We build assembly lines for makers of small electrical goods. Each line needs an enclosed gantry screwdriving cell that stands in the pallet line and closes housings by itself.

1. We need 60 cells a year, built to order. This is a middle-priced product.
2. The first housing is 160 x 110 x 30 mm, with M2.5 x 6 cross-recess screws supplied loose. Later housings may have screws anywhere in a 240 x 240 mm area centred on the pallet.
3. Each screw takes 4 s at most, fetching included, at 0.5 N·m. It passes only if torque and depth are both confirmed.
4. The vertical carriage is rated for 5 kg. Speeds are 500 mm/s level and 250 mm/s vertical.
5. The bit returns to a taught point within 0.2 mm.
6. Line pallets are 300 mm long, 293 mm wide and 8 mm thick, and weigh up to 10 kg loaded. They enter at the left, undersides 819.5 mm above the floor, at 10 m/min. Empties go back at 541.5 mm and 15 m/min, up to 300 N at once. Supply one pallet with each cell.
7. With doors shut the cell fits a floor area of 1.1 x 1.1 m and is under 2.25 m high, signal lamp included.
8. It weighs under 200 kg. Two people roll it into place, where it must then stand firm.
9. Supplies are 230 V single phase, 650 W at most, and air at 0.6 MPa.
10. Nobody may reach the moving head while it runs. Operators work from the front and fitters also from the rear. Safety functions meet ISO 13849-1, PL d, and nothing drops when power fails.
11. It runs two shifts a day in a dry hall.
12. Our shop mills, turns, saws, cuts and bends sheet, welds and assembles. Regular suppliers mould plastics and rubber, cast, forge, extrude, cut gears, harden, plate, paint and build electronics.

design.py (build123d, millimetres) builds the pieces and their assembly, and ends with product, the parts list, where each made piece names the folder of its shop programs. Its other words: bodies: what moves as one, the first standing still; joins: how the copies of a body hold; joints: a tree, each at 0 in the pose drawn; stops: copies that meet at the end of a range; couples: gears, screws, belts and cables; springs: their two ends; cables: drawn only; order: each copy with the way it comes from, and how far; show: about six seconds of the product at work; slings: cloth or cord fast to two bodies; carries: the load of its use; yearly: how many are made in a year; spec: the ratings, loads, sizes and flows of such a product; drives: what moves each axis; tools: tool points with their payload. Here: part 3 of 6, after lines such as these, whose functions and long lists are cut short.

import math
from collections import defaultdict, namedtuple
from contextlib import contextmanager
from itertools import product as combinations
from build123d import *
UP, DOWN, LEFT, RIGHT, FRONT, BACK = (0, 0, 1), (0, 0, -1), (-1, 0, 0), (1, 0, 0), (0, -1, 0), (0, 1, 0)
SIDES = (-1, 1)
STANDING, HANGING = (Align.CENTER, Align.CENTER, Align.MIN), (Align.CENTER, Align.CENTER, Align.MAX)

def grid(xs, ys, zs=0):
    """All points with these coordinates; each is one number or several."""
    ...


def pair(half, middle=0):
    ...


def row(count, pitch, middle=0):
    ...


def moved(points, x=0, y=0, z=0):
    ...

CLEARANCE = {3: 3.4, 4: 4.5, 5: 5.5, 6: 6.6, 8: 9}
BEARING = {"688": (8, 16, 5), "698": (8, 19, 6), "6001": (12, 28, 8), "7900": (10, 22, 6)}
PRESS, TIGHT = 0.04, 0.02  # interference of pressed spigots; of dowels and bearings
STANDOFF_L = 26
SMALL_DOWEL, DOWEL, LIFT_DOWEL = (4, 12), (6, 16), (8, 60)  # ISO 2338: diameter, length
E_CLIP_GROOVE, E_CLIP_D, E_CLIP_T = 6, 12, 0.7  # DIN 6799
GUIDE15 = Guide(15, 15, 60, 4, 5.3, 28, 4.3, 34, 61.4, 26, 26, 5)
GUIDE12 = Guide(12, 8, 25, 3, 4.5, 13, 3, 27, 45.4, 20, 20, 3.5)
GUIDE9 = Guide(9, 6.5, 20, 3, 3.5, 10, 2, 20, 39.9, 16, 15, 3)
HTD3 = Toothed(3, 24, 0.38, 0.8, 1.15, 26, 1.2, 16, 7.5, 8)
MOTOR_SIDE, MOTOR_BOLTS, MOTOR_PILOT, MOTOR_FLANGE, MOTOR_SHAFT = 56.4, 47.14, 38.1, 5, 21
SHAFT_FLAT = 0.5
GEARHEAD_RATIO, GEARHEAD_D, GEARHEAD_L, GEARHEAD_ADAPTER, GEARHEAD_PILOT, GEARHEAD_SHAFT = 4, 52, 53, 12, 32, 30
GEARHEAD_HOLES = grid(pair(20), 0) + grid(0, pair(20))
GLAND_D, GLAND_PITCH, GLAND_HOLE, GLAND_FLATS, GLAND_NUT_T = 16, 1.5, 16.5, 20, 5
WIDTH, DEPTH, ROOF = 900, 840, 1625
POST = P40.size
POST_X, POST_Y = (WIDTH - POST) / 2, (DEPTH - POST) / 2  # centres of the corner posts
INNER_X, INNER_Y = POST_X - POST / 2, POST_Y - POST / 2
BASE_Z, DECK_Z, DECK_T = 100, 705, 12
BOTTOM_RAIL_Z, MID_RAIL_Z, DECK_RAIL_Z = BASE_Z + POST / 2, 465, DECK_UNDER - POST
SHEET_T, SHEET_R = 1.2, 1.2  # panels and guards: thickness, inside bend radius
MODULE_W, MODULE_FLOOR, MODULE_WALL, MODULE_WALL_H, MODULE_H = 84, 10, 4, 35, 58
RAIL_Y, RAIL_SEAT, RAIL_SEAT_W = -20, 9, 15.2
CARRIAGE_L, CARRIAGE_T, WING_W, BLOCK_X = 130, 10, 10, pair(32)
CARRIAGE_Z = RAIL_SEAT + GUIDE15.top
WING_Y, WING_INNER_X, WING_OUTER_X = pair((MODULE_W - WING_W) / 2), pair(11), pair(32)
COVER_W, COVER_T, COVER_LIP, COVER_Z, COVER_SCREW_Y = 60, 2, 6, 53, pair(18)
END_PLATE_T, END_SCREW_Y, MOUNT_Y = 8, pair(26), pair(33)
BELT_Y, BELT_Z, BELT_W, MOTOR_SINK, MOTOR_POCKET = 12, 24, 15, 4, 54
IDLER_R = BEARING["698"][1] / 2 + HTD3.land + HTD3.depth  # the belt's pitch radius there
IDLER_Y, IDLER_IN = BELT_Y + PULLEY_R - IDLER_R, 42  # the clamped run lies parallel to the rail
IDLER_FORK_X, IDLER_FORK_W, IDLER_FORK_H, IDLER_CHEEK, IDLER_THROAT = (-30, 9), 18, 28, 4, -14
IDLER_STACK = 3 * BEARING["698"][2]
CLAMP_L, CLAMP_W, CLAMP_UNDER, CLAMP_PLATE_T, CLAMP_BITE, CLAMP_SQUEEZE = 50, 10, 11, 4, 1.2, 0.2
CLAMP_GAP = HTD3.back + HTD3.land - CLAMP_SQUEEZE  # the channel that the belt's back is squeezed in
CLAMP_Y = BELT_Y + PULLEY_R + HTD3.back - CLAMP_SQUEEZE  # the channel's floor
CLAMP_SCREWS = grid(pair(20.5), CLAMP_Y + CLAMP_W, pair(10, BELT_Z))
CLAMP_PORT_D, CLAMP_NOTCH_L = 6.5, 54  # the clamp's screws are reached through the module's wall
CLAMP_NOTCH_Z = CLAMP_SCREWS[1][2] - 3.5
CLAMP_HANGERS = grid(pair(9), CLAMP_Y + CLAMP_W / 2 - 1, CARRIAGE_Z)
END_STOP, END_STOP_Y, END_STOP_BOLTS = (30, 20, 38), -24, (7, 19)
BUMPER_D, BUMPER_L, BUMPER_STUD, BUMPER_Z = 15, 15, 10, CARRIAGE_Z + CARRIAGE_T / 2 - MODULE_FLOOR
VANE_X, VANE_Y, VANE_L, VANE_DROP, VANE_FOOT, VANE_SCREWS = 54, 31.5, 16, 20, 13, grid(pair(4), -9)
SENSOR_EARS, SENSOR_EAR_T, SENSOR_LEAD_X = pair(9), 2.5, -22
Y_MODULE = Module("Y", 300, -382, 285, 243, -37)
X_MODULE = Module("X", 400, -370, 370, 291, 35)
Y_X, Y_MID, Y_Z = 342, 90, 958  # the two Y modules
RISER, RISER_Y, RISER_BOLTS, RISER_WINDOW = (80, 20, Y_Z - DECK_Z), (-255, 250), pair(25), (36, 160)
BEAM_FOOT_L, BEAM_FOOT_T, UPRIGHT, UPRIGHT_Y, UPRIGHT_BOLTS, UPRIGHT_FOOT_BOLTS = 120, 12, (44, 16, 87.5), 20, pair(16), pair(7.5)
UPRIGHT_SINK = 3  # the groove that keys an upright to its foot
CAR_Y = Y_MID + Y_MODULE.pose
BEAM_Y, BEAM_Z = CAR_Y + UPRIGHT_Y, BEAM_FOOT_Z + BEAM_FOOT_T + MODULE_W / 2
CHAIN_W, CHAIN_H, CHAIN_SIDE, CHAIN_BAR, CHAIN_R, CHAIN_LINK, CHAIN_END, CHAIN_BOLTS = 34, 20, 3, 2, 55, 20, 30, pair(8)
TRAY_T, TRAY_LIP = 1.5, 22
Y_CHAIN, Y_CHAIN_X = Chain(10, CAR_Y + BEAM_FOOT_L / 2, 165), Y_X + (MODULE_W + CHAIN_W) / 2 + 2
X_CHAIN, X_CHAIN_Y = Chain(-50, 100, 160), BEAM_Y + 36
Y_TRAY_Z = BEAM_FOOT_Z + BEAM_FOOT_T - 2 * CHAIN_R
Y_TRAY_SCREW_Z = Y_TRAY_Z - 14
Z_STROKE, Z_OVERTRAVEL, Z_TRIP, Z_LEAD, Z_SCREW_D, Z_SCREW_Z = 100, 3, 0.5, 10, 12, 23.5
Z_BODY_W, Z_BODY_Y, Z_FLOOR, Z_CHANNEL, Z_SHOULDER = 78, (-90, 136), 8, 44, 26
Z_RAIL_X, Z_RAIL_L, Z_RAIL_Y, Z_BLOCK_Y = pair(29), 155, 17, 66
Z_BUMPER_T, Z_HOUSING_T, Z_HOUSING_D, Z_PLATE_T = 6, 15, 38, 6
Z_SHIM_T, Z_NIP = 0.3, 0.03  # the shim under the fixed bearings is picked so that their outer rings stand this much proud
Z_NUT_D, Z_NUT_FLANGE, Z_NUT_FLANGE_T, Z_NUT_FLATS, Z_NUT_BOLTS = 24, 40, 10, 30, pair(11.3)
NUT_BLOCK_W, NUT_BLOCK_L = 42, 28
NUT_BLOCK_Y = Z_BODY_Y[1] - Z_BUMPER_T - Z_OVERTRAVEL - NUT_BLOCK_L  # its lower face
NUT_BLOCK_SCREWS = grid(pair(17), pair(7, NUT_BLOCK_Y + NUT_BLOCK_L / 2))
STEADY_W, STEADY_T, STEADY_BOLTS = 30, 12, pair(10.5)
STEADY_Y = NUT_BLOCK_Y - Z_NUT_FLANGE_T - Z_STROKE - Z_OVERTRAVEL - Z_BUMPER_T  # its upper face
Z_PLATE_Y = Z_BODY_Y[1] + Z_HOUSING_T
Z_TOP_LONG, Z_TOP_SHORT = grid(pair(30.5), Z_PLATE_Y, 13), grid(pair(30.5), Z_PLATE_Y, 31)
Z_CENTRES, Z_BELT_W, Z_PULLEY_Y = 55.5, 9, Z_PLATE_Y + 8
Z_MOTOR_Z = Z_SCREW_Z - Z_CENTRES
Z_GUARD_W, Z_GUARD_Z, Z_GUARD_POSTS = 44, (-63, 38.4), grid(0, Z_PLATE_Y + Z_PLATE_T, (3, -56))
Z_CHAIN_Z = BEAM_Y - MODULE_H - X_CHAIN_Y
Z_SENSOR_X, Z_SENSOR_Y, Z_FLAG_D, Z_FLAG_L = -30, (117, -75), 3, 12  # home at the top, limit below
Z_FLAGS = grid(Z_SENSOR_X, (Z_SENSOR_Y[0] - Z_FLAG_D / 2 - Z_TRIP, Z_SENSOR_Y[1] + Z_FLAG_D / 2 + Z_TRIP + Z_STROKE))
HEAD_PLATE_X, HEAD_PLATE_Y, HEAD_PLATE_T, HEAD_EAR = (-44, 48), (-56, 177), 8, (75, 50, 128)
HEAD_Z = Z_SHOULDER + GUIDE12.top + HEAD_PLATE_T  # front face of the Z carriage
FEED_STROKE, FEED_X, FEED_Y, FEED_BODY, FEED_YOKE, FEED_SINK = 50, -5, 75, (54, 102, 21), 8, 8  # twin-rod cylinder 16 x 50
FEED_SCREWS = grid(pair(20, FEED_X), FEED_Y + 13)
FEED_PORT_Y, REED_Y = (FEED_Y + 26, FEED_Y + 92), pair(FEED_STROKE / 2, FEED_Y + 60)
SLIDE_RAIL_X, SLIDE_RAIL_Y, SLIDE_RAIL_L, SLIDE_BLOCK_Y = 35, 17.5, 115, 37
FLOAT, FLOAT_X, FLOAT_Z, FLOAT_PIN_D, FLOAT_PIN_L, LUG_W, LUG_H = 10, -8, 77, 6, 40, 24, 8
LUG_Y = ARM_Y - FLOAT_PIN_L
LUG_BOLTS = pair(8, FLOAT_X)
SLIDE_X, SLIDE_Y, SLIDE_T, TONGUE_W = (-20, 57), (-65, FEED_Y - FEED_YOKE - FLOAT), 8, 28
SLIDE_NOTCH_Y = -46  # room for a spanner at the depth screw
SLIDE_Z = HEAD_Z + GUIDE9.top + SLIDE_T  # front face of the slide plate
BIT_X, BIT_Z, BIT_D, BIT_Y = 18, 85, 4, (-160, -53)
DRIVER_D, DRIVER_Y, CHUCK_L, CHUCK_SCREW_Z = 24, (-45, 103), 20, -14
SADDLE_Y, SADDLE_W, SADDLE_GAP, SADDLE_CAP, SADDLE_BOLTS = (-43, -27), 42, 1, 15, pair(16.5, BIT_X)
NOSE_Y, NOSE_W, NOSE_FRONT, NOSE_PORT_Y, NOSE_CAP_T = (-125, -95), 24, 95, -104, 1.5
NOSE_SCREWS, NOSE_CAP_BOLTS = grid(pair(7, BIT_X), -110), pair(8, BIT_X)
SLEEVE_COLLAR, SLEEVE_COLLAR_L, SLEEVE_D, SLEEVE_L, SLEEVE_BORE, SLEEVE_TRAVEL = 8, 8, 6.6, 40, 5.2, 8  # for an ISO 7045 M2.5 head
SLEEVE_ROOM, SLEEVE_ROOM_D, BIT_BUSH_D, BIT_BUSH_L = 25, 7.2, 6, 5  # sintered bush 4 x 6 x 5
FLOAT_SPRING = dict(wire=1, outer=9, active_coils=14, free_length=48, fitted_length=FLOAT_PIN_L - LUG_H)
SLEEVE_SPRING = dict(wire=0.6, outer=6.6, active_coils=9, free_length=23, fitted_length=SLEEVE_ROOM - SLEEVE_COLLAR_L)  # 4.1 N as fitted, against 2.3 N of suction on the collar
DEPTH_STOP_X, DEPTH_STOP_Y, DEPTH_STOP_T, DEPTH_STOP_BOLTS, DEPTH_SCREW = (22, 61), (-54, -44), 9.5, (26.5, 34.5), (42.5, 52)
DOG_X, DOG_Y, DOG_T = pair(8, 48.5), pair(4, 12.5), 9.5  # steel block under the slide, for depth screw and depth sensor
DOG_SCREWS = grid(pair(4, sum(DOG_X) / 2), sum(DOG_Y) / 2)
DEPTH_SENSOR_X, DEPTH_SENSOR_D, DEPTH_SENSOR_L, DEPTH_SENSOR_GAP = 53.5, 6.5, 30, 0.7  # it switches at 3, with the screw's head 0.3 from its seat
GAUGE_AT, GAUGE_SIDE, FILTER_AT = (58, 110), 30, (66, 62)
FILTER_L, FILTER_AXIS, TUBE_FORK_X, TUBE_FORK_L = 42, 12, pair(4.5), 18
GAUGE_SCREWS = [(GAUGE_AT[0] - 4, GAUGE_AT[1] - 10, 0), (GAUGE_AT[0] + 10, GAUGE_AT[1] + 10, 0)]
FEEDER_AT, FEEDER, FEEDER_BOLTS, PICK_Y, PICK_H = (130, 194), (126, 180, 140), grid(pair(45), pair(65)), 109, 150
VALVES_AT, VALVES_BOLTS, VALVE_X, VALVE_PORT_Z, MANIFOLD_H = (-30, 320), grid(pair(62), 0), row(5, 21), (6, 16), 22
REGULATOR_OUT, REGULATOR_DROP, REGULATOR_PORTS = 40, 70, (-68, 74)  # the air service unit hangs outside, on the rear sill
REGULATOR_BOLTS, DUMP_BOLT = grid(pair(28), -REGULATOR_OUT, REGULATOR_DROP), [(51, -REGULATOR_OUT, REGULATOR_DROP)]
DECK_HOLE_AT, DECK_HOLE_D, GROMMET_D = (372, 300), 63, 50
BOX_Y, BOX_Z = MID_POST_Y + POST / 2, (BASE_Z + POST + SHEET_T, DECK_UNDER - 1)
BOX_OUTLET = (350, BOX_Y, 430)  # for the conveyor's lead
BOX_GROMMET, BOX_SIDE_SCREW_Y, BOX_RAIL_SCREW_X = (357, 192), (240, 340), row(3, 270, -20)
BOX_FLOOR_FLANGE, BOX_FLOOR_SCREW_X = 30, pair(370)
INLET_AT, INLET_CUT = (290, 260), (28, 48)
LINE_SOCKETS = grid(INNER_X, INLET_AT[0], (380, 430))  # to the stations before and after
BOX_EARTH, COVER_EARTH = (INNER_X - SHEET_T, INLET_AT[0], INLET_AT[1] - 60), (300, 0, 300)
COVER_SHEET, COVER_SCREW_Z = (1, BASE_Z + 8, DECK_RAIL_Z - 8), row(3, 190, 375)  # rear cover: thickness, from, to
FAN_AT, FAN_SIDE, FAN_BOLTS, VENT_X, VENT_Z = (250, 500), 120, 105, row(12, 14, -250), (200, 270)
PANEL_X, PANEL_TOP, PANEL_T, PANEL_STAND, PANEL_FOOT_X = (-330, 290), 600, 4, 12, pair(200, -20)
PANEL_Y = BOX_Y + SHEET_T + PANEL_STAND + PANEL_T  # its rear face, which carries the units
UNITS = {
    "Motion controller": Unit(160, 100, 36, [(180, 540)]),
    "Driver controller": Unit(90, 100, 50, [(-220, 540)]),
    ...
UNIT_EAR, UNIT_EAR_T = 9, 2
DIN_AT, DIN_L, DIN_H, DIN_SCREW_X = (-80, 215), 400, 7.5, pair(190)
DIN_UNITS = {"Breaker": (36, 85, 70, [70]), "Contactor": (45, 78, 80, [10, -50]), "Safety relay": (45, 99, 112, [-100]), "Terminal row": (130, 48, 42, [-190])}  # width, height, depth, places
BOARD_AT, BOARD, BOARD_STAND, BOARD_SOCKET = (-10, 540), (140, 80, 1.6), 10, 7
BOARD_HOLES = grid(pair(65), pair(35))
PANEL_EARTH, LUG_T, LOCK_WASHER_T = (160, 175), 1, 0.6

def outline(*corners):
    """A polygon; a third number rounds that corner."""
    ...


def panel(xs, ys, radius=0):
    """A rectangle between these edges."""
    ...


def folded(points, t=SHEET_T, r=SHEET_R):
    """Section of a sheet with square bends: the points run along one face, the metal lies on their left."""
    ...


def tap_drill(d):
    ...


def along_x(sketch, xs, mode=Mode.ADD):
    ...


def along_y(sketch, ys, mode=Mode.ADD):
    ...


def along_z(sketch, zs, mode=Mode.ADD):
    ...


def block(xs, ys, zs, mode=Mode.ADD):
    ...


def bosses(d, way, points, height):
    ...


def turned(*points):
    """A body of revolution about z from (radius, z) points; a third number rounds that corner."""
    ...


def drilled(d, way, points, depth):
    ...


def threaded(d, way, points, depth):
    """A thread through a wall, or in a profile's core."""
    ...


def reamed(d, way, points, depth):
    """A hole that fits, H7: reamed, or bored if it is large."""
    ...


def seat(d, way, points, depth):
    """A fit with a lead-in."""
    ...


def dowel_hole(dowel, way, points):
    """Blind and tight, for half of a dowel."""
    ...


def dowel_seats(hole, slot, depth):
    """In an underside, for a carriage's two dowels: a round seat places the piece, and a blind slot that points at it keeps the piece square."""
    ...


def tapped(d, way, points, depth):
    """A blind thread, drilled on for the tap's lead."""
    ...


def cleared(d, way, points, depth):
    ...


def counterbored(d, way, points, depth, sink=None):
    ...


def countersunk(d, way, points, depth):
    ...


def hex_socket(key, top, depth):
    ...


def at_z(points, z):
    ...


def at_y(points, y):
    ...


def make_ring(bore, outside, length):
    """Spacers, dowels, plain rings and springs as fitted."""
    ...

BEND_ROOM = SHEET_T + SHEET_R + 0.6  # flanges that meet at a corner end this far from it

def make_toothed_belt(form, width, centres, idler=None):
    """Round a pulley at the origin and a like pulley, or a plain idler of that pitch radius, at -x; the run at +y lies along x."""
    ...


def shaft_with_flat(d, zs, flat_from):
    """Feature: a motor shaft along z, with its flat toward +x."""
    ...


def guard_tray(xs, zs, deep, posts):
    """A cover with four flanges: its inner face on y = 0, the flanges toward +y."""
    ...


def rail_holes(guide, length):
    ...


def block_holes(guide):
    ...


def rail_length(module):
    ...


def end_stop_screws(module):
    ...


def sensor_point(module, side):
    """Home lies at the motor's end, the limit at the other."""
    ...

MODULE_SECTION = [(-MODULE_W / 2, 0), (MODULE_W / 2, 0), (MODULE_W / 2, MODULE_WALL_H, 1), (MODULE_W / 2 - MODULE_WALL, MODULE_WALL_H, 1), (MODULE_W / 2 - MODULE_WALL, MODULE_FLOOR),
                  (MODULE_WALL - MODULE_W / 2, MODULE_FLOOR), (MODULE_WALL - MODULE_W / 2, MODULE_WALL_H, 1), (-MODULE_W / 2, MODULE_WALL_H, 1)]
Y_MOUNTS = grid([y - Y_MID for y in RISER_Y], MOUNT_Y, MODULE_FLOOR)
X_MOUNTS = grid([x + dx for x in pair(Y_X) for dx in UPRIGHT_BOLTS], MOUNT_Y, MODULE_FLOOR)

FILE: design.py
def module_body(module):
    """Feature: the channel with its rail seat, motor seat and threads."""
    along_x(outline(*MODULE_SECTION), (module.start, module.end))
    along_z(panel(pair(rail_length(module) / 2 + 4.5), pair(RAIL_SEAT_W / 2, RAIL_Y), 4.5), (RAIL_SEAT, MODULE_FLOOR), Mode.SUBTRACT)
    threaded(GUIDE15.thread, UP, grid(rail_holes(GUIDE15, rail_length(module)), RAIL_Y, RAIL_SEAT), RAIL_SEAT)
    along_z(panel(pair(MOTOR_POCKET / 2, module.motor), pair(MOTOR_POCKET / 2, BELT_Y), 4.5), (0, MOTOR_SINK), Mode.SUBTRACT)
    reamed(GEARHEAD_PILOT + 0.1, DOWN, [(module.motor, BELT_Y, MOTOR_SINK)], MODULE_FLOOR - MOTOR_SINK)
    cleared(5, UP, moved(GEARHEAD_HOLES, module.motor, BELT_Y, MODULE_FLOOR), MODULE_FLOOR)
    cleared(6, UP, end_stop_screws(module), MODULE_FLOOR)
    for side in SIDES:
        threaded(3, UP, moved(grid(SENSOR_EARS, 0), *sensor_point(module, side)), MODULE_FLOOR)
        cleared(6, UP, moved([sensor_point(module, side)], x=side * SENSOR_LEAD_X), MODULE_FLOOR)  # the sensor's lead
    block(pair(CLAMP_NOTCH_L / 2, module.pose), (MODULE_W / 2 - MODULE_WALL, MODULE_W / 2), (CLAMP_NOTCH_Z, MODULE_WALL_H), Mode.SUBTRACT)
    drilled(CLAMP_PORT_D, BACK, at_y(moved(CLAMP_SCREWS[::2], module.pose), MODULE_W / 2), MODULE_WALL)
    for way, x in ((LEFT, module.start), (RIGHT, module.end)):
        tapped(4, way, grid(x, END_SCREW_Y, MODULE_FLOOR / 2), 9)


def make_y_body():
    with BuildPart() as body:
        module_body(Y_MODULE)
        counterbored(5, UP, Y_MOUNTS, MODULE_FLOOR)
        reamed(DOWEL[0], DOWN, grid([y - Y_MID for y in RISER_Y], 0), MODULE_FLOOR)
    return body.part


def make_x_body():
    with BuildPart() as body:
        module_body(X_MODULE)
        threaded(5, UP, X_MOUNTS, MODULE_FLOOR)
        reamed(DOWEL[0], DOWN, [(Y_X, 0, 0)], MODULE_FLOOR)
    return body.part


def make_end_plate():
    half, crown, neck = MODULE_W / 2, COVER_W / 2 - COVER_T - 0.5, COVER_Z - COVER_LIP - 1
    with BuildPart() as plate:
        along_x(outline((-half, 0), (half, 0), (half, MODULE_WALL_H), (crown, neck, 6.5), (crown, COVER_Z), (-crown, COVER_Z), (-crown, neck, 6.5), (-half, MODULE_WALL_H)), (0, END_PLATE_T))
        cleared(4, LEFT, grid(0, END_SCREW_Y, MODULE_FLOOR / 2), END_PLATE_T)
        cleared(5, LEFT, [(0, IDLER_Y, BELT_Z)], END_PLATE_T)
        tapped(3, UP, grid(END_PLATE_T / 2, COVER_SCREW_Y, COVER_Z), 8)
    return plate.part


COVER_SECTION = [(COVER_W / 2, COVER_T - COVER_LIP), (COVER_W / 2, COVER_T, 1), (-COVER_W / 2, COVER_T, 1), (-COVER_W / 2, COVER_T - COVER_LIP),
                 (COVER_T - COVER_W / 2, COVER_T - COVER_LIP), (COVER_T - COVER_W / 2, 0), (COVER_W / 2 - COVER_T, 0), (COVER_W / 2 - COVER_T, COVER_T - COVER_LIP)]


def cover_screws(module):
    return grid((module.start - END_PLATE_T / 2, module.end + END_PLATE_T / 2), COVER_SCREW_Y, COVER_T)


def dust_cover(module):
    with BuildPart() as cover:
        along_x(outline(*COVER_SECTION), (module.start - END_PLATE_T, module.end + END_PLATE_T))
        cleared(3, UP, cover_screws(module), COVER_T)
    return cover.part


def make_y_cover():
    return dust_cover(Y_MODULE)


def make_x_cover():
    return dust_cover(X_MODULE)


CARRIAGE_SCREWS = [p for x in BLOCK_X for p in moved(at_z(block_holes(GUIDE15), CARRIAGE_Z + CARRIAGE_T), x, RAIL_Y)]
CARRIAGE_ROOM = MODULE_W / 2 - WING_W
CARRIAGE_GRIP = 5.6  # under its screws' heads
WING_DOWELS = grid(0, WING_Y, MODULE_H)
VANE_PLACES = grid(pair(VANE_X), VANE_Y + SHEET_T / 2, CARRIAGE_Z)


def make_carriage():
    """The dust cover passes between its two wings."""
    with BuildPart() as carriage:
        along_z(panel(pair(CARRIAGE_L / 2), pair(MODULE_W / 2), 2), (CARRIAGE_Z, MODULE_H))
        block(pair(CARRIAGE_L / 2), pair(CARRIAGE_ROOM), (CARRIAGE_Z + CARRIAGE_T, MODULE_H), Mode.SUBTRACT)
        counterbored(4, UP, at_z(CARRIAGE_SCREWS + CLAMP_HANGERS, MODULE_H), MODULE_H - CARRIAGE_Z, MODULE_H - CARRIAGE_Z - CARRIAGE_GRIP)
        tapped(5, UP, grid(WING_INNER_X + WING_OUTER_X, WING_Y, MODULE_H), 11)
        dowel_hole(SMALL_DOWEL, UP, WING_DOWELS)
        threaded(3, DOWN, [p for place in VANE_PLACES for p in moved(VANE_SCREWS, *place)], CARRIAGE_T)
    return carriage.part


def make_axis_flag():
    """A vane that stays in its sensor's slot from where that trips to the bumper."""
    with BuildPart() as vane:
        along_x(folded([(0, -VANE_DROP), (0, 0), (-VANE_FOOT, 0)]), pair(VANE_L / 2))
        cleared(3, UP, VANE_SCREWS, SHEET_T)
    return vane.part


def make_axis_belt(module):
    return make_toothed_belt(HTD3, BELT_W, module.motor - module.start - IDLER_IN, IDLER_R)


def make_end_stop():
    """Carries a bumper on its face x = 0, and takes a runaway at full speed."""
    length, width, height = END_STOP
    with BuildPart() as stop:
        block((0, length), pair(width / 2), (0, height))
        tapped(6, DOWN, grid(END_STOP_BOLTS, 0), 12)
        tapped(4, LEFT, [(0, 0, BUMPER_Z)], BUMPER_STUD + 2)
    return stop.part

def make_bumper():
    with BuildPart() as bumper:
        Cylinder(BUMPER_D / 2, BUMPER_L, align=STANDING)
        bosses(4, DOWN, [(0, 0, 0)], BUMPER_STUD)
    return bumper.part


def make_belt_clamp():
    """The toothed plate squeezes the belt's back into the channel before it meets the lands."""
    with BuildPart() as clamp:
        block(pair(CLAMP_L / 2), (CLAMP_Y - CLAMP_GAP, CLAMP_Y + CLAMP_W), (CLAMP_UNDER, CARRIAGE_Z))
        block(pair(CLAMP_L / 2), (CLAMP_Y - CLAMP_GAP, CLAMP_Y), pair(BELT_W / 2 + 0.1, BELT_Z), Mode.SUBTRACT)
        cleared(3, BACK, CLAMP_SCREWS, CLAMP_W + CLAMP_GAP)
        tapped(4, UP, CLAMP_HANGERS, 8)
    return clamp.part


CLAMP_GROOVE, CLAMP_GROOVE_X = 2, row(19, HTD3.pitch, (Y_MODULE.motor - Y_MODULE.pose) % HTD3.pitch)


def make_clamp_plate():
    """Its grooves take the belt's teeth down to their roots."""
    land = CLAMP_Y - CLAMP_GAP
    with BuildPart() as plate:
        block(pair(CLAMP_L / 2), (land - CLAMP_PLATE_T, land), (CLAMP_UNDER, CARRIAGE_Z - 0.5))
        with Locations(*grid(CLAMP_GROOVE_X, land, BELT_Z)):
            Box(CLAMP_GROOVE, 2 * CLAMP_BITE, 2 * CARRIAGE_Z, mode=Mode.SUBTRACT)
        threaded(3, BACK, at_y(CLAMP_SCREWS, land), CLAMP_PLATE_T)
    return plate.part


def make_idler_fork():
    back, nose = IDLER_FORK_X
    low, high = IDLER_CHEEK, IDLER_FORK_H - IDLER_CHEEK
    with BuildPart() as fork:
        along_y(outline((back, 0), (nose, 0), (nose, low), (IDLER_THROAT, low, 4.5), (IDLER_THROAT, high, 4.5), (nose, high), (nose, IDLER_FORK_H), (back, IDLER_FORK_H)), pair(IDLER_FORK_W / 2))
        reamed(BEARING["698"][0], UP, [(0, 0, IDLER_FORK_H)], IDLER_FORK_H)
        threaded(5, LEFT, [(back, 0, IDLER_FORK_H / 2)], IDLER_THROAT - back + 1)
    return fork.part


IDLER_PIN_D, IDLER_PIN_L = BEARING["698"][0] - 0.01, IDLER_FORK_H - 0.4
IDLER_GROOVES = [(-IDLER_STACK / 2 - 0.9, -IDLER_STACK / 2), (IDLER_STACK / 2, IDLER_STACK / 2 + 0.9)]


def make_idler_pin():
    r, end = IDLER_PIN_D / 2, IDLER_PIN_L / 2
    grooves = [p for a, b in IDLER_GROOVES for p in ((r, a), (E_CLIP_GROOVE / 2, a), (E_CLIP_GROOVE / 2, b), (r, b))]
    with BuildPart() as pin:
        turned((0, -end), (r, -end), *grooves, (r, end - 0.5), (r - 0.5, end), (0, end))
    return pin.part


def make_riser():
    width, t, height = RISER
    with BuildPart() as riser:
        block(pair(width / 2), pair(t / 2), (0, height))
        along_y(panel(pair(RISER_WINDOW[0] / 2), pair(RISER_WINDOW[1] / 2, height / 2), 10), pair(t / 2), Mode.SUBTRACT)
        tapped(8, DOWN, grid(RISER_BOLTS, 0), 18)
        tapped(5, UP, grid(MOUNT_Y, 0, height), 13)
        for way, z in ((DOWN, 0), (UP, height)):  # open into the window, for a drift
            reamed(DOWEL[0] - TIGHT, way, [(0, 0, z)], (height - RISER_WINDOW[1]) / 2)
        tapped(5, RIGHT, [(width / 2, 0, Y_TRAY_SCREW_Z - DECK_Z)], 10)
    return riser.part


BEAM_FOOT_SCREWS = grid(WING_Y, WING_OUTER_X, BEAM_FOOT_T)
UPRIGHT_SCREWS = grid(UPRIGHT_FOOT_BOLTS, UPRIGHT_Y + UPRIGHT[1] / 2)
Y_CHAIN_BOLTS = grid([Y_CHAIN_X - Y_X + x for x in CHAIN_BOLTS], Y_CHAIN.moving - CAR_Y - CHAIN_END / 2, BEAM_FOOT_T)


def beam_foot(shape):
    """Feature: the plate on a Y carriage that the beam stands on."""
    along_z(shape, (0, BEAM_FOOT_T))
    block(pair(BEAM_FOOT_L), (UPRIGHT_Y, UPRIGHT_Y + UPRIGHT[1]), (BEAM_FOOT_T - UPRIGHT_SINK, BEAM_FOOT_T), Mode.SUBTRACT)
    counterbored(5, UP, BEAM_FOOT_SCREWS, BEAM_FOOT_T)
    dowel_seats(*grid(WING_Y[::-1], 0), BEAM_FOOT_T)  # the round seat lies on the rail's side
    countersunk(6, DOWN, UPRIGHT_SCREWS, BEAM_FOOT_T)


def make_left_beam_foot():
    with BuildPart() as foot:
        beam_foot(panel(pair(MODULE_W / 2 + 2), pair(BEAM_FOOT_L / 2), 3))
    return foot.part


def make_right_beam_foot():
    half, end, arm = MODULE_W / 2 + 2, BEAM_FOOT_L / 2, Y_CHAIN_X - Y_X + CHAIN_W / 2
    with BuildPart() as foot:
        beam_foot(outline((-half, -end, 3), (half, -end, 3), (half, end - CHAIN_END - 4, 6.5), (arm, end - CHAIN_END - 4, 3), (arm, end, 3), (-half, end, 3)))
        threaded(3, UP, Y_CHAIN_BOLTS, BEAM_FOOT_T)
    return foot.part


UPRIGHT_HOLES = grid(UPRIGHT_BOLTS, UPRIGHT[1], [MODULE_W / 2 + y for y in MOUNT_Y])


def make_beam_upright():
    width, t, height = UPRIGHT
    with BuildPart() as upright:
        block(pair(width / 2), (0, t), (-UPRIGHT_SINK, height))
        cleared(5, BACK, UPRIGHT_HOLES, t)
        dowel_hole(DOWEL, FRONT, [(0, 0, MODULE_W / 2)])
        tapped(6, DOWN, grid(UPRIGHT_FOOT_BOLTS, t / 2, -UPRIGHT_SINK), 15)
        tapped(5, UP, [(0, t / 2, height)], 10)
    return upright.part


def make_y_tray():
    width = Y_CHAIN_X + CHAIN_W / 2 - Y_X - RISER[0] / 2
    with BuildPart() as tray:
        along_y(folded([(width, 0), (0, 0), (0, -TRAY_LIP)], TRAY_T, TRAY_T), (RISER_Y[0] - RISER[1] / 2, RISER_Y[1] + RISER[1] / 2))
        cleared(5, LEFT, grid(0, RISER_Y, Y_TRAY_SCREW_Z - Y_TRAY_Z), TRAY_T)
        cleared(3, UP, grid([Y_CHAIN_X - Y_X - RISER[0] / 2 + x for x in CHAIN_BOLTS], Y_CHAIN.fixed - CHAIN_END / 2), TRAY_T)
    return tray.part


def make_x_tray():
    width = X_CHAIN_Y + CHAIN_W / 2 + 4 - BEAM_Y
    with BuildPart() as tray:
        along_x(folded([(1, -TRAY_T), (width, -TRAY_T), (width, TRAY_LIP - 6)], TRAY_T, TRAY_T), pair(Y_X + 10))
        cleared(5, UP, grid(pair(Y_X), UPRIGHT[1] / 2), TRAY_T)
        cleared(3, UP, grid(X_CHAIN.fixed - CHAIN_END / 2, [X_CHAIN_Y - BEAM_Y + y for y in CHAIN_BOLTS]), TRAY_T)
    return tray.part


# ================================================================ Z unit
Z_MOUNTS = grid(WING_INNER_X, WING_Y, Z_FLOOR)
Z_RAIL_SCREWS = grid(Z_RAIL_X, [Z_RAIL_Y + y for y in rail_holes(GUIDE12, Z_RAIL_L)], Z_SHOULDER)
STEADY_SCREWS = grid(STEADY_BOLTS, STEADY_Y - STEADY_T / 2)
Z_SENSOR_SCREWS = grid(Z_SENSOR_X, [y + dy for y in Z_SENSOR_Y for dy in SENSOR_EARS], Z_SHOULDER)


def make_z_body():
    with BuildPart() as body:
        block(pair(Z_BODY_W / 2), Z_BODY_Y, (0, Z_SHOULDER))
        block(pair(Z_CHANNEL / 2), Z_BODY_Y, (Z_FLOOR, Z_SHOULDER), Mode.SUBTRACT)
        counterbored(5, UP, Z_MOUNTS, Z_FLOOR)
        dowel_seats(*at_z(WING_DOWELS, 0), Z_FLOOR)
        tapped(3, UP, Z_RAIL_SCREWS + Z_SENSOR_SCREWS, 8)
        countersunk(4, DOWN, STEADY_SCREWS, Z_FLOOR)
        tapped(5, BACK, at_y(Z_TOP_LONG, Z_BODY_Y[1]), 11)
    return body.part


def make_z_bearing_housing():
    _, outside, width = BEARING["7900"]
    axis = [(0, Z_HOUSING_T, Z_SCREW_Z)]
    with BuildPart() as housing:
        along_y(panel(pair(Z_BODY_W / 2), (0, Z_HOUSING_D), 2), (0, Z_HOUSING_T))
        seat(outside, BACK, axis, 2 * width + Z_SHIM_T - Z_NIP)
        drilled(outside - 3, BACK, axis, Z_HOUSING_T)
        cleared(5, BACK, at_y(Z_TOP_LONG, Z_HOUSING_T), Z_HOUSING_T)
        threaded(5, BACK, at_y(Z_TOP_SHORT, Z_HOUSING_T), Z_HOUSING_T)
    return housing.part


Z_MOTOR_HOLES = grid(pair(MOTOR_BOLTS / 2), 0, pair(MOTOR_BOLTS / 2, Z_MOTOR_Z))
X_CHAIN_BOLTS = grid(X_CHAIN.moving - X_MODULE.pose - CHAIN_END / 2, Z_PLATE_T, [Z_CHAIN_Z + z for z in CHAIN_BOLTS])


def make_z_motor_plate():
    """Carries the motor and the chain's end, and holds the bearings' outer rings down."""
    half, back, ear, tip = Z_BODY_W / 2, Z_MOTOR_Z - 30, X_CHAIN.moving - X_MODULE.pose, Z_CHAIN_Z - CHAIN_W / 2
    with BuildPart() as plate:
        along_y(outline((-half, Z_HOUSING_D, 2), (-half, back, 4), (ear - CHAIN_END, back, 6.5), (ear - CHAIN_END, tip, 3), (ear, tip, 3), (ear, back + 12, 6), (half, back + 38, 8), (half, Z_HOUSING_D, 2)), (0, Z_PLATE_T))
        drilled(BEARING["7900"][1] - 3, BACK, [(0, Z_PLATE_T, Z_SCREW_Z)], Z_PLATE_T)
        drilled(MOTOR_PILOT + 1.4, BACK, [(0, Z_PLATE_T, Z_MOTOR_Z)], Z_PLATE_T)  # the motor shifts 0.55 each way on its screws to tighten the belt
        threaded(4, BACK, at_y(Z_MOTOR_HOLES + Z_GUARD_POSTS, Z_PLATE_T), Z_PLATE_T)
        cleared(5, BACK, at_y(Z_TOP_LONG + Z_TOP_SHORT, Z_PLATE_T), Z_PLATE_T)
        threaded(3, BACK, X_CHAIN_BOLTS, Z_PLATE_T)
    return plate.part


def make_z_belt_guard():
    return guard_tray(pair(Z_GUARD_W / 2), Z_GUARD_Z, STANDOFF_L - 0.5, Z_GUARD_POSTS)


def make_z_steady():
    """Carries the floating bearing at the screw's lower end."""
    _, outside, width = BEARING["688"]
    axis = [(0, 0, Z_SCREW_Z)]
    with BuildPart() as steady:
        along_y(outline((-STEADY_W / 2, Z_FLOOR), (STEADY_W / 2, Z_FLOOR), (STEADY_W / 2, 36, 5), (-STEADY_W / 2, 36, 5)), (-STEADY_T, 0))
        seat(outside, BACK, axis, width + 1)
        drilled(outside - 3, BACK, axis, STEADY_T)
        tapped(4, DOWN, grid(STEADY_BOLTS, -STEADY_T / 2, Z_FLOOR), 9.5)
    return steady.part


Z_THREAD = (STEADY_Y, Z_PLATE_Y - 2 * BEARING["7900"][2])


def make_ball_screw():
    """Along z, with the heights of the Z unit's y."""
    low, high = Z_THREAD
    lower, upper = ((BEARING[number][0] + 0.006) / 2 for number in ("688", "7900"))  # k5
    with BuildPart() as screw:
        turned((0, low - 8), (lower, low - 8), (lower, low), (Z_SCREW_D / 2, low), (Z_SCREW_D / 2, high), (upper, high), (upper, Z_PLATE_Y), (5, Z_PLATE_Y), (5, Z_PULLEY_Y), (0, Z_PULLEY_Y))
        shaft_with_flat(HTD3.bore, (Z_PULLEY_Y, Z_PULLEY_Y + 19), Z_PULLEY_Y + 1)
    return screw.part


def make_ball_nut():
    with BuildPart() as nut:
        with BuildSketch():
            Circle(Z_NUT_FLANGE / 2)
            Rectangle(Z_NUT_FLANGE, Z_NUT_FLATS, mode=Mode.INTERSECT)
        extrude(amount=-Z_NUT_FLANGE_T)
        bosses(Z_NUT_D - 0.02, UP, [(0, 0, 0)], NUT_BLOCK_L)
        drilled(Z_SCREW_D, DOWN, [(0, 0, -Z_NUT_FLANGE_T)], Z_NUT_FLANGE_T + NUT_BLOCK_L)
        cleared(4, UP, grid(Z_NUT_BOLTS, Z_NUT_BOLTS), Z_NUT_FLANGE_T)
    return nut.part


def make_lock_nut():
    with BuildPart() as nut:
        turned((5, 0), (6.75, 0), (6.75, 0.5), (8, 0.5), (8, 7.5), (5, 7.5))
        block(pair(7), pair(8), (0, 7.5), Mode.INTERSECT)
    return nut.part


NUT_FLANGE_SCREWS = grid(Z_NUT_BOLTS, 0, [Z_SCREW_Z + z for z in Z_NUT_BOLTS])


def make_nut_block():
    top = HEAD_Z - HEAD_PLATE_T
    with BuildPart() as housing:
        block(pair(NUT_BLOCK_W / 2), (0, NUT_BLOCK_L), (Z_FLOOR + 1, top))
        seat(Z_NUT_D, FRONT, [(0, 0, Z_SCREW_Z)], NUT_BLOCK_L)
        tapped(4, FRONT, NUT_FLANGE_SCREWS, 8)
        tapped(4, UP, moved(NUT_BLOCK_SCREWS, y=-NUT_BLOCK_Y, z=top), 8)
    return housing.part


# ================================================================ head
Z_BLOCK_SCREWS = [p for x in Z_RAIL_X for p in moved(block_holes(GUIDE12), x, Z_BLOCK_Y)]
SLIDE_RAIL_SCREWS = grid(SLIDE_RAIL_X, [SLIDE_RAIL_Y + y for y in rail_holes(GUIDE9, SLIDE_RAIL_L)])
DEPTH_STOP_SCREWS = grid(DEPTH_STOP_BOLTS, sum(DEPTH_STOP_Y) / 2)


def make_z_carriage():
    (left, right), (low, high), (ear, ear_low, ear_high), t = HEAD_PLATE_X, HEAD_PLATE_Y, HEAD_EAR, HEAD_PLATE_T
    with BuildPart() as plate:
        along_z(outline((left, low, 3), (right, low, 3), (right, ear_low, 6.5), (ear, ear_low, 3), (ear, ear_high, 3), (right - 20, ear_high, 6.5), (right - 20, high, 3), (left, high, 3)), (-t, 0))
        counterbored(3, UP, at_z(Z_BLOCK_SCREWS, 0), t)
        counterbored(4, UP, NUT_BLOCK_SCREWS, t)
        threaded(4, UP, FEED_SCREWS, t)
        threaded(3, UP, SLIDE_RAIL_SCREWS + DEPTH_STOP_SCREWS + [FILTER_AT], t)
        cleared(3, UP, GAUGE_SCREWS, t)
        reamed(Z_FLAG_D - TIGHT, UP, Z_FLAGS, t)
    return plate.part


FEED_RODS = grid(pair(12), 0, FEED_BODY[2] / 2)


def make_feed_cylinder():
    """Twin-rod cylinder; the rods leave its face y = 0 toward -y."""
    width, length, t = FEED_BODY
    with BuildPart() as body:
        along_y(panel(pair(width / 2), (0, t), 1.5), (0, length))
        drilled(8.06, FRONT, FEED_RODS, 30)
        drilled(16, FRONT, at_y(FEED_RODS, 30), FEED_STROKE + 10)
        counterbored(4, UP, moved(FEED_SCREWS, -FEED_X, -FEED_Y, t), t, FEED_SINK)
        drilled(5, LEFT, grid(-width / 2, [y - FEED_Y for y in FEED_PORT_Y], t / 2), 5)
        block((width / 2 - 4, width / 2), (0, length), pair(2, t / 2), Mode.SUBTRACT)  # groove for the reed switches
    return body.part


def make_feed_rods():
    width, _, t = FEED_BODY
    with BuildPart() as rods:
        block(pair(width / 2 - 0.5), (-FEED_YOKE, -0.01), (0.5, t - 0.5))
        bosses(8, BACK, at_y(FEED_RODS, -1), FEED_STROKE + 31)
        bosses(15.94, BACK, at_y(FEED_RODS, FEED_STROKE + 30), 10)
        drilled(3, UP, grid([x - FEED_X for x in LUG_BOLTS], -FEED_YOKE / 2, t - 0.5), 8)
    return rods.part


def make_reed_switch():
    with BuildPart() as switch:
        Box(4, 22, 4)
    return switch.part


ARM_Z = HEAD_Z + FEED_BODY[2] - 0.5  # face of the cylinder's yoke
LUG_FRONT = FLOAT_Z + 6


def spring_lug(back):
    """Feature: a block that seats one end of the float spring, screwed on from the front."""
    block(pair(LUG_W / 2), pair(LUG_H / 2), (back - FLOAT_Z, LUG_FRONT - FLOAT_Z))
    cleared(3, UP, grid([x - FLOAT_X for x in LUG_BOLTS], 0, LUG_FRONT - FLOAT_Z), LUG_FRONT - back)


def make_push_arm():
    with BuildPart() as arm:
        spring_lug(ARM_Z)
        threaded(5, BACK, [(0, LUG_H / 2, 0)], LUG_H)
    return arm.part


def make_float_lug():
    with BuildPart() as lug:
        spring_lug(SLIDE_Z)
        drilled(FLOAT_PIN_D + 0.2, BACK, [(0, LUG_H / 2, 0)], LUG_H)
    return lug.part


def make_shoulder_screw():
    with BuildPart() as screw:
        r = FLOAT_PIN_D / 2 - 0.01
        turned((0, -LUG_H), (2.5, -LUG_H), (2.5, 0), (r, 0), (r, FLOAT_PIN_L), (5, FLOAT_PIN_L), (5, FLOAT_PIN_L + 4.5), (0, FLOAT_PIN_L + 4.5))
        hex_socket(3, FLOAT_PIN_L + 4.5, 2.5)
    return screw.part


def make_float_spring():
    return make_ring(FLOAT_SPRING["outer"] - 2 * FLOAT_SPRING["wire"], FLOAT_SPRING["outer"], FLOAT_SPRING["fitted_length"])


def make_sleeve_spring():
    return make_ring(SLEEVE_SPRING["outer"] - 2 * SLEEVE_SPRING["wire"], SLEEVE_SPRING["outer"], SLEEVE_SPRING["fitted_length"])


SLIDE_BLOCK_SCREWS = grid(pair(GUIDE9.across / 2, SLIDE_RAIL_X), pair(GUIDE9.along / 2, SLIDE_BLOCK_Y))
SADDLE_SCREWS = grid(SADDLE_BOLTS, sum(SADDLE_Y) / 2)
SLIDE_SINK = 4.6


def make_slide_plate():
    (left, right), (low, high), tongue = SLIDE_X, SLIDE_Y, pair(TONGUE_W / 2, BIT_X)
    with BuildPart() as plate:
        along_z(outline((left, high, 2), (left, low, 2), (tongue[0], low, 4.5), (tongue[0], NOSE_Y[0], 2), (tongue[1], NOSE_Y[0], 2), (tongue[1], SLIDE_NOTCH_Y, 4.5), (right, SLIDE_NOTCH_Y, 2), (right, high, 2)), (-SLIDE_T, 0))
        counterbored(3, UP, SLIDE_BLOCK_SCREWS + DOG_SCREWS, SLIDE_T, SLIDE_SINK)
        threaded(3, UP, grid(LUG_BOLTS, LUG_Y), SLIDE_T)
        countersunk(4, DOWN, at_z(SADDLE_SCREWS + NOSE_SCREWS, -SLIDE_T), SLIDE_T)
    return plate.part


def saddle_half(zs, hole):
    """Feature: one half of the clamp round the driver, whose axis is y."""
    with BuildSketch() as side:
        add(panel(pair(SADDLE_W / 2), zs))
        Circle(DRIVER_D / 2, mode=Mode.SUBTRACT)
    along_y(side.sketch, pair((SADDLE_Y[1] - SADDLE_Y[0]) / 2))
    hole(4, UP, grid([x - BIT_X for x in SADDLE_BOLTS], 0, zs[1]), zs[1] - zs[0])


def make_driver_saddle():
    with BuildPart() as saddle:
        saddle_half((SLIDE_Z - BIT_Z, -SADDLE_GAP / 2), threaded)
    return saddle.part


def make_driver_cap():
    with BuildPart() as cap:
        saddle_half((SADDLE_GAP / 2, SADDLE_CAP), cleared)
    return cap.part


def make_driver():
    """Clutch, planetary gearhead and brushless motor, from the nose on z = 0 upward."""
    r, length = DRIVER_D / 2, DRIVER_Y[1] - DRIVER_Y[0]
    seams = [p for z in (34, 72) for p in ((r, z), (r - 0.5, z), (r - 0.5, z + 1), (r, z + 1))]
    with BuildPart() as case:
        turned((4.03, 0), (r, 0), *seams, (r, length, 2), (4, length), (3.5, length + 10), (0, length + 10), (0, 30), (4.03, 30))
    return case.part


def make_driver_spindle():
    with BuildPart() as spindle:
        turned((BIT_D / 2, -CHUCK_L), (5, -CHUCK_L), (6, 2 - CHUCK_L), (6, -3), (4, -3), (4, 30), (0, 30), (0, BIT_Y[1] - DRIVER_Y[0]), (BIT_D / 2, BIT_Y[1] - DRIVER_Y[0]))
        drilled(3, RIGHT, [(6, 0, CHUCK_SCREW_Z)], 6)
    return spindle.part


def make_bit():
    with BuildPart() as bit:
        turned((0, 0), (0.5, 0), (BIT_D / 2, 3), (BIT_D / 2, BIT_Y[1] - BIT_Y[0]), (0, BIT_Y[1] - BIT_Y[0]))
        with Locations(*grid(pair(1.4), pair(1.4), 2.5)):
            Box(2, 2, 5, mode=Mode.SUBTRACT)  # the cross
        block((BIT_D / 2 - SHAFT_FLAT, BIT_D), pair(BIT_D), pair(3, DRIVER_Y[0] + CHUCK_SCREW_Z - BIT_Y[0]), Mode.SUBTRACT)
    return bit.part


def make_nose_block():
    """Guides bit and sleeve, and leads the vacuum in; the bit's axis is y, the mouth on y = 0."""
    height = NOSE_Y[1] - NOSE_Y[0]
    with BuildPart() as nose:
        along_y(outline((-NOSE_W / 2, SLIDE_Z - BIT_Z), (NOSE_W / 2, SLIDE_Z - BIT_Z), (NOSE_W / 2, NOSE_FRONT - BIT_Z, 4), (-NOSE_W / 2, NOSE_FRONT - BIT_Z, 4)), (0, height))
        reamed(SLEEVE_COLLAR, FRONT, [(0, 0, 0)], SLEEVE_COLLAR_L + SLEEVE_TRAVEL)
        drilled(SLEEVE_COLLAR - 0.2, FRONT, [(0, 0, 0)], SLEEVE_COLLAR_L + SLEEVE_TRAVEL)
        drilled(SLEEVE_ROOM_D, FRONT, [(0, 0, 0)], SLEEVE_ROOM)
        reamed(BIT_BUSH_D, FRONT, [(0, 0, 0)], height)
        threaded(5, RIGHT, [(NOSE_W / 2, NOSE_PORT_Y - NOSE_Y[0], 0)], 5)
        drilled(tap_drill(5), RIGHT, [(NOSE_W / 2, NOSE_PORT_Y - NOSE_Y[0], 0)], NOSE_W / 2)
        tapped(3, FRONT, grid([x - BIT_X for x in NOSE_CAP_BOLTS], 0), 6)
        tapped(4, DOWN, moved(NOSE_SCREWS, -BIT_X, -NOSE_Y[0], SLIDE_Z - BIT_Z), 9)
    return nose.part


def make_nose_cap():
    with BuildPart() as cap:
        along_y(panel(pair(NOSE_W / 2), pair(8), 3), (-NOSE_CAP_T, 0))
        drilled(SLEEVE_D + 0.3, BACK, [(0, 0, 0)], NOSE_CAP_T)
        cleared(3, BACK, grid([x - BIT_X for x in NOSE_CAP_BOLTS], 0), NOSE_CAP_T)
    return cap.part


SLEEVE_PROFILE = [(SLEEVE_D / 2 - 0.2, -SLEEVE_L), (SLEEVE_D / 2, 0.2 - SLEEVE_L), (SLEEVE_D / 2, 0), (SLEEVE_COLLAR / 2 - 0.02, 0), (SLEEVE_COLLAR / 2 - 0.02, SLEEVE_COLLAR_L)]


def make_vacuum_sleeve():
    with BuildPart() as sleeve:
        turned((SLEEVE_BORE / 2, -SLEEVE_L), *SLEEVE_PROFILE, (SLEEVE_BORE / 2, SLEEVE_COLLAR_L))
    return sleeve.part


def make_depth_stop():
    with BuildPart() as stop:
        block(DEPTH_STOP_X, DEPTH_STOP_Y, (0, DEPTH_STOP_T))
        counterbored(3, UP, at_z(DEPTH_STOP_SCREWS, DEPTH_STOP_T), DEPTH_STOP_T)
        threaded(4, FRONT, [(DEPTH_SCREW[0], DEPTH_STOP_Y[0], DEPTH_SCREW[1] - HEAD_Z)], DEPTH_STOP_Y[1] - DEPTH_STOP_Y[0])
        reamed(DEPTH_SENSOR_D, FRONT, [(DEPTH_SENSOR_X, DEPTH_STOP_Y[0], DEPTH_STOP_T / 2)], DEPTH_STOP_Y[1] - DEPTH_STOP_Y[0])
        threaded(3, RIGHT, [(DEPTH_STOP_X[1], sum(DEPTH_STOP_Y) / 2, DEPTH_STOP_T / 2)], DEPTH_STOP_X[1] - DEPTH_SENSOR_X - 1)
    return stop.part


def make_depth_dog():
    with BuildPart() as dog:
        block(DOG_X, DOG_Y, (-DOG_T, 0))
        threaded(3, UP, DOG_SCREWS, DOG_T)
    return dog.part


def make_vacuum_switch():
    with BuildPart() as switch:
        along_z(panel(pair(GAUGE_SIDE / 2), pair(GAUGE_SIDE / 2), 2), (0, 25))
        along_z(panel(pair(10), (-6, 10), 1), (24.2, 25), Mode.SUBTRACT)
        bosses(4, UP, grid(row(3, 8), -10.5, 25), 0.8)
        drilled(3, DOWN, moved(GAUGE_SCREWS, -GAUGE_AT[0], -GAUGE_AT[1]), 6)
    return switch.part


def make_vacuum_display():
    with BuildPart() as display:
        along_z(panel(pair(10), (-6, 10), 1), (24.2, 24.8))
    return display.part


def make_vacuum_filter():
    """In-line filter along x, on its clip."""
    with BuildPart() as body:
        block(pair(5), (-4, 14), (0, 3))
        block(pair(5), (8, 14), (0, 8))
        bosses(14, RIGHT, [(-13, FILTER_AXIS, FILTER_AXIS)], 26)
        bosses(9, RIGHT, [(-FILTER_L / 2, FILTER_AXIS, FILTER_AXIS)], FILTER_L)
        drilled(4, RIGHT, [(FILTER_L / 2, FILTER_AXIS, FILTER_AXIS)], FILTER_L)
        cleared(3, UP, [(0, 0, 3)], 3)
    return body.part


# ================================================================ units on the deck
def make_feeder():
    width, length, height = FEEDER
    with BuildPart() as case:
        along_z(panel(pair(width / 2), pair(length / 2), 5), (8, height))
        along_z(panel(pair(width / 2 - 2), pair(length / 2 - 2), 3), (10, 70), Mode.SUBTRACT)
        along_x(outline((5, height), (25, 76), (length / 2 - 8, 76), (length / 2 - 8, height)), pair(width / 2 - 8), Mode.SUBTRACT)  # hopper
        bosses(18, UP, FEEDER_BOLTS, 8)  # rubber mounts
        drilled(4, DOWN, FEEDER_BOLTS, 7)
    return case.part


def make_feeder_track():
    """The vibrating rail and the disc that singles the screws out."""
    disc, top = PICK_Y - FEEDER_AT[1] + 17, PICK_H - FEEDER[2]
    with BuildPart() as track:
        bosses(40, UP, [(0, disc, 0)], top)
        block(pair(5), (disc + 15, 60), (0, top))
        block(pair(1.3), (disc + 14, 60), (2, top), Mode.SUBTRACT)
        drilled(2.6, UP, grid(pair(17), disc, top) + grid(0, pair(17, disc), top), top - 2)
    return track.part


def make_manifold():
    with BuildPart() as manifold:
        block(pair(70), pair(26), (0, MANIFOLD_H))
        cleared(5, UP, at_z(VALVES_BOLTS, MANIFOLD_H), MANIFOLD_H)
        ports = grid(VALVE_X[:-1], -26, VALVE_PORT_Z) + [(VALVE_X[-1], -26, VALVE_PORT_Z[1])]  # the ejector has only its vacuum port
        bosses(9, FRONT, ports, 10)
        drilled(4, FRONT, moved(ports, y=-10), 10)
        bosses(14, LEFT, [(-70, 14, 11)], 14)
        drilled(8, LEFT, [(-84, 14, 11)], 14)
    return manifold.part


def make_valve(ejector=False):
    with BuildPart() as valve:
        block(pair(9), pair(26), (0, 27))
        along_y(panel(pair(9), (2, 25), 4), (26, 56))  # coil
        block(pair(7), (34, 52), (25, 40))
        if ejector:
            bosses(14, UP, [(0, 0, 27)], 28)  # silencer
    return valve.part


def make_regulator():
    """Shut-off valve and filter regulator on their bracket; the air passes along x."""
    with BuildPart() as regulator:
        along_y(panel(pair(40), (-20, REGULATOR_DROP + 10), 3), (-REGULATOR_OUT, 2 - REGULATOR_OUT))
        block(pair(15), (2 - REGULATOR_OUT, -20), pair(15))
        along_z(panel(pair(20), pair(20), 4), pair(20))
        turned((0, -95), (4, -95), (4, -82), (17, -75, 8), (17, 20), (15, 22), (14, 62, 3), (0, 62))  # drain, bowl and knob
        bosses(38, BACK, [(0, 20, 0)], 20)  # gauge
        block((-54, -20), pair(17), pair(17))  # shut-off valve
        bosses(26, UP, [(-37, 0, 17)], 22)
        bosses(14, RIGHT, [(REGULATOR_PORTS[0], 0, 0)], 14)
        drilled(8, RIGHT, [(20, 0, 0)], 20 - REGULATOR_PORTS[0])
        cleared(5, FRONT, REGULATOR_BOLTS, 2)
    return regulator.part


def make_dump_valve():
    """Follows the regulator; without current it shuts the supply and vents the cell."""
    with BuildPart() as valve:
        block((20, 60), pair(20), pair(20))
        along_y(panel((42, 60), (-20, REGULATOR_DROP + 10), 3), (-REGULATOR_OUT, 2 - REGULATOR_OUT))  # bracket
        block((42, 60), (2 - REGULATOR_OUT, -20), pair(15))
        cleared(5, FRONT, DUMP_BOLT, 2)
        along_z(panel(pair(11, 40), pair(15), 3), (20, 55))  # coil
        bosses(16, DOWN, [(40, 0, -20)], 30)  # silencer
        bosses(14, LEFT, [(REGULATOR_PORTS[1], 0, 0)], 14)
        drilled(8, RIGHT, [(REGULATOR_PORTS[1], 0, 0)], REGULATOR_PORTS[1] - 20)
    return valve.part


# ================================================================ control box
BOX_SIDE_SCREW_Z = DECK_RAIL_Z - POST / 2
BOX_FLOOR_SCREWS = grid(BOX_FLOOR_SCREW_X, POST_Y)
PANEL_FOOT_SCREWS = grid(PANEL_FOOT_X, PANEL_Y + 20)
COVER_SCREWS = grid(pair(POST_X), 0, COVER_SCREW_Z)

FAN_SCREWS = grid(pair(FAN_BOLTS / 2, FAN_AT[0]), 0, pair(FAN_BOLTS / 2, FAN_AT[1]))


def make_control_box():
    rear = INNER_Y - 0.5
    with BuildPart() as box:
        along_z(folded([(-INNER_X, rear), (-INNER_X, BOX_Y), (INNER_X, BOX_Y), (INNER_X, rear)]), BOX_Z)
        drilled(GROMMET_D, FRONT, [(BOX_GROMMET[0], BOX_Y, BOX_GROMMET[1])], SHEET_T)
        drilled(GLAND_HOLE, FRONT, [BOX_OUTLET], SHEET_T)
        drilled(GLAND_HOLE, RIGHT, LINE_SOCKETS, SHEET_T)
        cleared(6, FRONT, grid(BOX_RAIL_SCREW_X, BOX_Y, MID_RAIL_Z), SHEET_T)
        cleared(5, RIGHT, grid(INNER_X, BOX_SIDE_SCREW_Y, BOX_SIDE_SCREW_Z), 2 * INNER_X)
        cleared(5, LEFT, [BOX_EARTH], SHEET_T)
        block(pair(SHEET_T, INNER_X), pair(INLET_CUT[0] / 2, INLET_AT[0]), pair(INLET_CUT[1] / 2, INLET_AT[1]), Mode.SUBTRACT)
    return box.part


def make_box_floor():
    with BuildPart() as floor:
        along_y(folded([(INNER_X, -BOX_FLOOR_FLANGE), (INNER_X, SHEET_T), (-INNER_X, SHEET_T), (-INNER_X, -BOX_FLOOR_FLANGE)]), (BOX_Y, INNER_Y - 0.5))
        block(pair(INNER_X - BEND_ROOM), (BOX_Y, DEPTH / 2 - 1), (0, SHEET_T))
        cleared(5, RIGHT, grid(INNER_X, BOX_SIDE_SCREW_Y, -POST / 2), 2 * INNER_X)
        cleared(5, DOWN, BOX_FLOOR_SCREWS, SHEET_T)
        cleared(4, DOWN, PANEL_FOOT_SCREWS, SHEET_T)
    return floor.part


def make_box_cover():
    t, low, high = COVER_SHEET
    with BuildPart() as cover:
        with BuildSketch(Plane.XZ):
            add(panel(pair(POST_X + 12), (low, high), 3))
            with Locations(*grid(VENT_X, sum(VENT_Z) / 2)):
                SlotOverall(VENT_Z[1] - VENT_Z[0], 6, rotation=90, mode=Mode.SUBTRACT)
            for x in row(11, 10):  # fan grille
                with Locations((FAN_AT[0] + x, FAN_AT[1])):
                    SlotOverall(2 * round(math.sqrt(56**2 - x**2)), 6, rotation=90, mode=Mode.SUBTRACT)
        extrude(amount=-t)
        cleared(5, FRONT, COVER_SCREWS + [COVER_EARTH], t)
        cleared(4, FRONT, FAN_SCREWS, t)
    return cover.part


def ear_points(unit):
    """A unit's two screws, across and up from its middle."""
    return [(side * (unit.width / 2 - 10), side * (unit.height + UNIT_EAR) / 2, UNIT_EAR_T) for side in SIDES]


def on_panel(points, at):
    """Points of a unit, which faces the rear, on the mounting panel."""
    return [(at[0] - p[0], PANEL_Y, at[1] + p[1]) for p in points]


def make_mounting_panel():
    threads = [p for unit in UNITS.values() for at in unit.at for p in on_panel(ear_points(unit), at)]
    threads += on_panel(grid(DIN_SCREW_X, 0), DIN_AT) + on_panel(BOARD_HOLES, BOARD_AT)
    with BuildPart() as sheet:
        along_x(folded([(PANEL_Y - PANEL_T, PANEL_TOP), (PANEL_Y - PANEL_T, BOX_Z[0]), (PANEL_Y + 30, BOX_Z[0])], PANEL_T, PANEL_T), PANEL_X)
        cleared(6, BACK, grid(BOX_RAIL_SCREW_X, PANEL_Y, MID_RAIL_Z), PANEL_T)
        cleared(4, DOWN, at_z(PANEL_FOOT_SCREWS, BOX_Z[0]), PANEL_T)
        cleared(5, BACK, on_panel([(0, 0)], PANEL_EARTH), PANEL_T)
        threaded(3, BACK, threads, PANEL_T)
    return sheet.part


def unit_terminals(unit):
    return row(int(unit.width // 10) - 1, 9.5)


def make_panel_unit(unit):
    xs, ys = pair(unit.width / 2), pair(unit.height / 2)
    with BuildPart() as case:
        block(xs, pair(unit.height / 2 + UNIT_EAR), (0, UNIT_EAR_T))
        block(xs, ys, (0, unit.depth))
        block(xs, (ys[0], ys[0] + 14), (unit.depth - 12, unit.depth), Mode.SUBTRACT)
        with Locations(*grid(unit_terminals(unit), ys[0] + 7, unit.depth - 10)):
            Box(7, 10, 4)
        with Locations(*grid(0, row(6, 8, 12), unit.depth)):
            Box(unit.width * 0.7, 3, 2, mode=Mode.SUBTRACT)
        cleared(3, UP, ear_points(unit), UNIT_EAR_T)
    return case.part


def make_din_rail():
    """EN 60715 top-hat rail, 35 x 7.5."""
    side = [(13.5, 0), (13.5, DIN_H - 1), (17.5, DIN_H - 1), (17.5, DIN_H), (12.5, DIN_H), (12.5, 1)]
    with BuildPart() as rail:
        along_x(outline(*side, *[(-u, v) for u, v in side[::-1]]), pair(DIN_L / 2))
        cleared(3, UP, grid(DIN_SCREW_X, 0, 1), 1)
    return rail.part


def din_terminals(name):
    width, height, depth, _ = DIN_UNITS[name]
    return grid(row(int(width // 10), 9), pair(height / 2 - 6), 0.7 * depth)


def make_din_unit(name):
    width, height, depth, _ = DIN_UNITS[name]
    half, nose = height / 2, min(height / 2 - 12, 22.5)
    side = [(17.5, DIN_H), (17.5, DIN_H - 1), (16.8, DIN_H - 1), (16.8, 3), (half, 3), (half, 0.7 * depth), (nose, 0.7 * depth), (nose, depth)]
    with BuildPart() as unit:
        along_x(outline(*side, *[(-u, v) for u, v in side[::-1]]), pair(width / 2))
        drilled(4, UP, din_terminals(name), 5)
    return unit.part


def make_output_board():
    with BuildPart() as board:
        Box(*BOARD, align=STANDING)
        drilled(3.2, DOWN, BOARD_HOLES, BOARD[2])
    return board.part


def make_fan():
    with BuildPart() as fan:
        along_z(panel(pair(FAN_SIDE / 2), pair(FAN_SIDE / 2), 6), (0, 25))
        drilled(FAN_SIDE - 4, DOWN, [(0, 0, 0)], 25)
        bosses(42, UP, [(0, 0, 0)], 23)
        with Locations((0, 0, 1.5)):
            with PolarLocations(39, 4, 45):
                Box(40, 5, 3)
        with Locations((0, 0, 14)):
            with PolarLocations(37, 7):
                Box(36, 26, 1.2, rotation=(35, 0, 0))
        drilled(4, DOWN, grid(pair(FAN_BOLTS / 2), pair(FAN_BOLTS / 2)), 25)
    return fan.part


def make_mains_inlet():
    """IEC 60320 C14 inlet with switch and fuse; it snaps into the wall behind z = 0."""
    with BuildPart() as inlet:
        along_z(panel(pair(16), pair(26), 2), (0, 2.5))
        block(pair(INLET_CUT[0] / 2 - 0.1), pair(INLET_CUT[1] / 2 - 0.1), (-26, 0))
        for side in SIDES:
            along_x(outline((side * 23, -SHEET_T), (side * 24.5, -SHEET_T), (side * 23.9, -8), (side * 23, -8)), pair(4))
        block(pair(12), (-21, -4), (-14, 2.5), Mode.SUBTRACT)
        block(pair(10), (9, 21), (2.5, 6))
    return inlet.part


def make_box_grommet_cap():
    with BuildPart() as cap:
        bosses(GROMMET_D - 4, UP, [(0, 0, -2)], 4)
        drilled(6, UP, [(14, 10, 2)], 4)  # a tool lifts the cap out by it
    return cap.part


def make_earth_lug(d):
    with BuildPart() as lug:
        with BuildSketch():
            Circle(d)
            Rectangle(16, 4, align=(Align.MIN, Align.CENTER))
            Circle(CLEARANCE[d] / 2, mode=Mode.SUBTRACT)
        extrude(amount=LUG_T)
        block((9, 16), pair(2), (0, 4))
    return lug.part
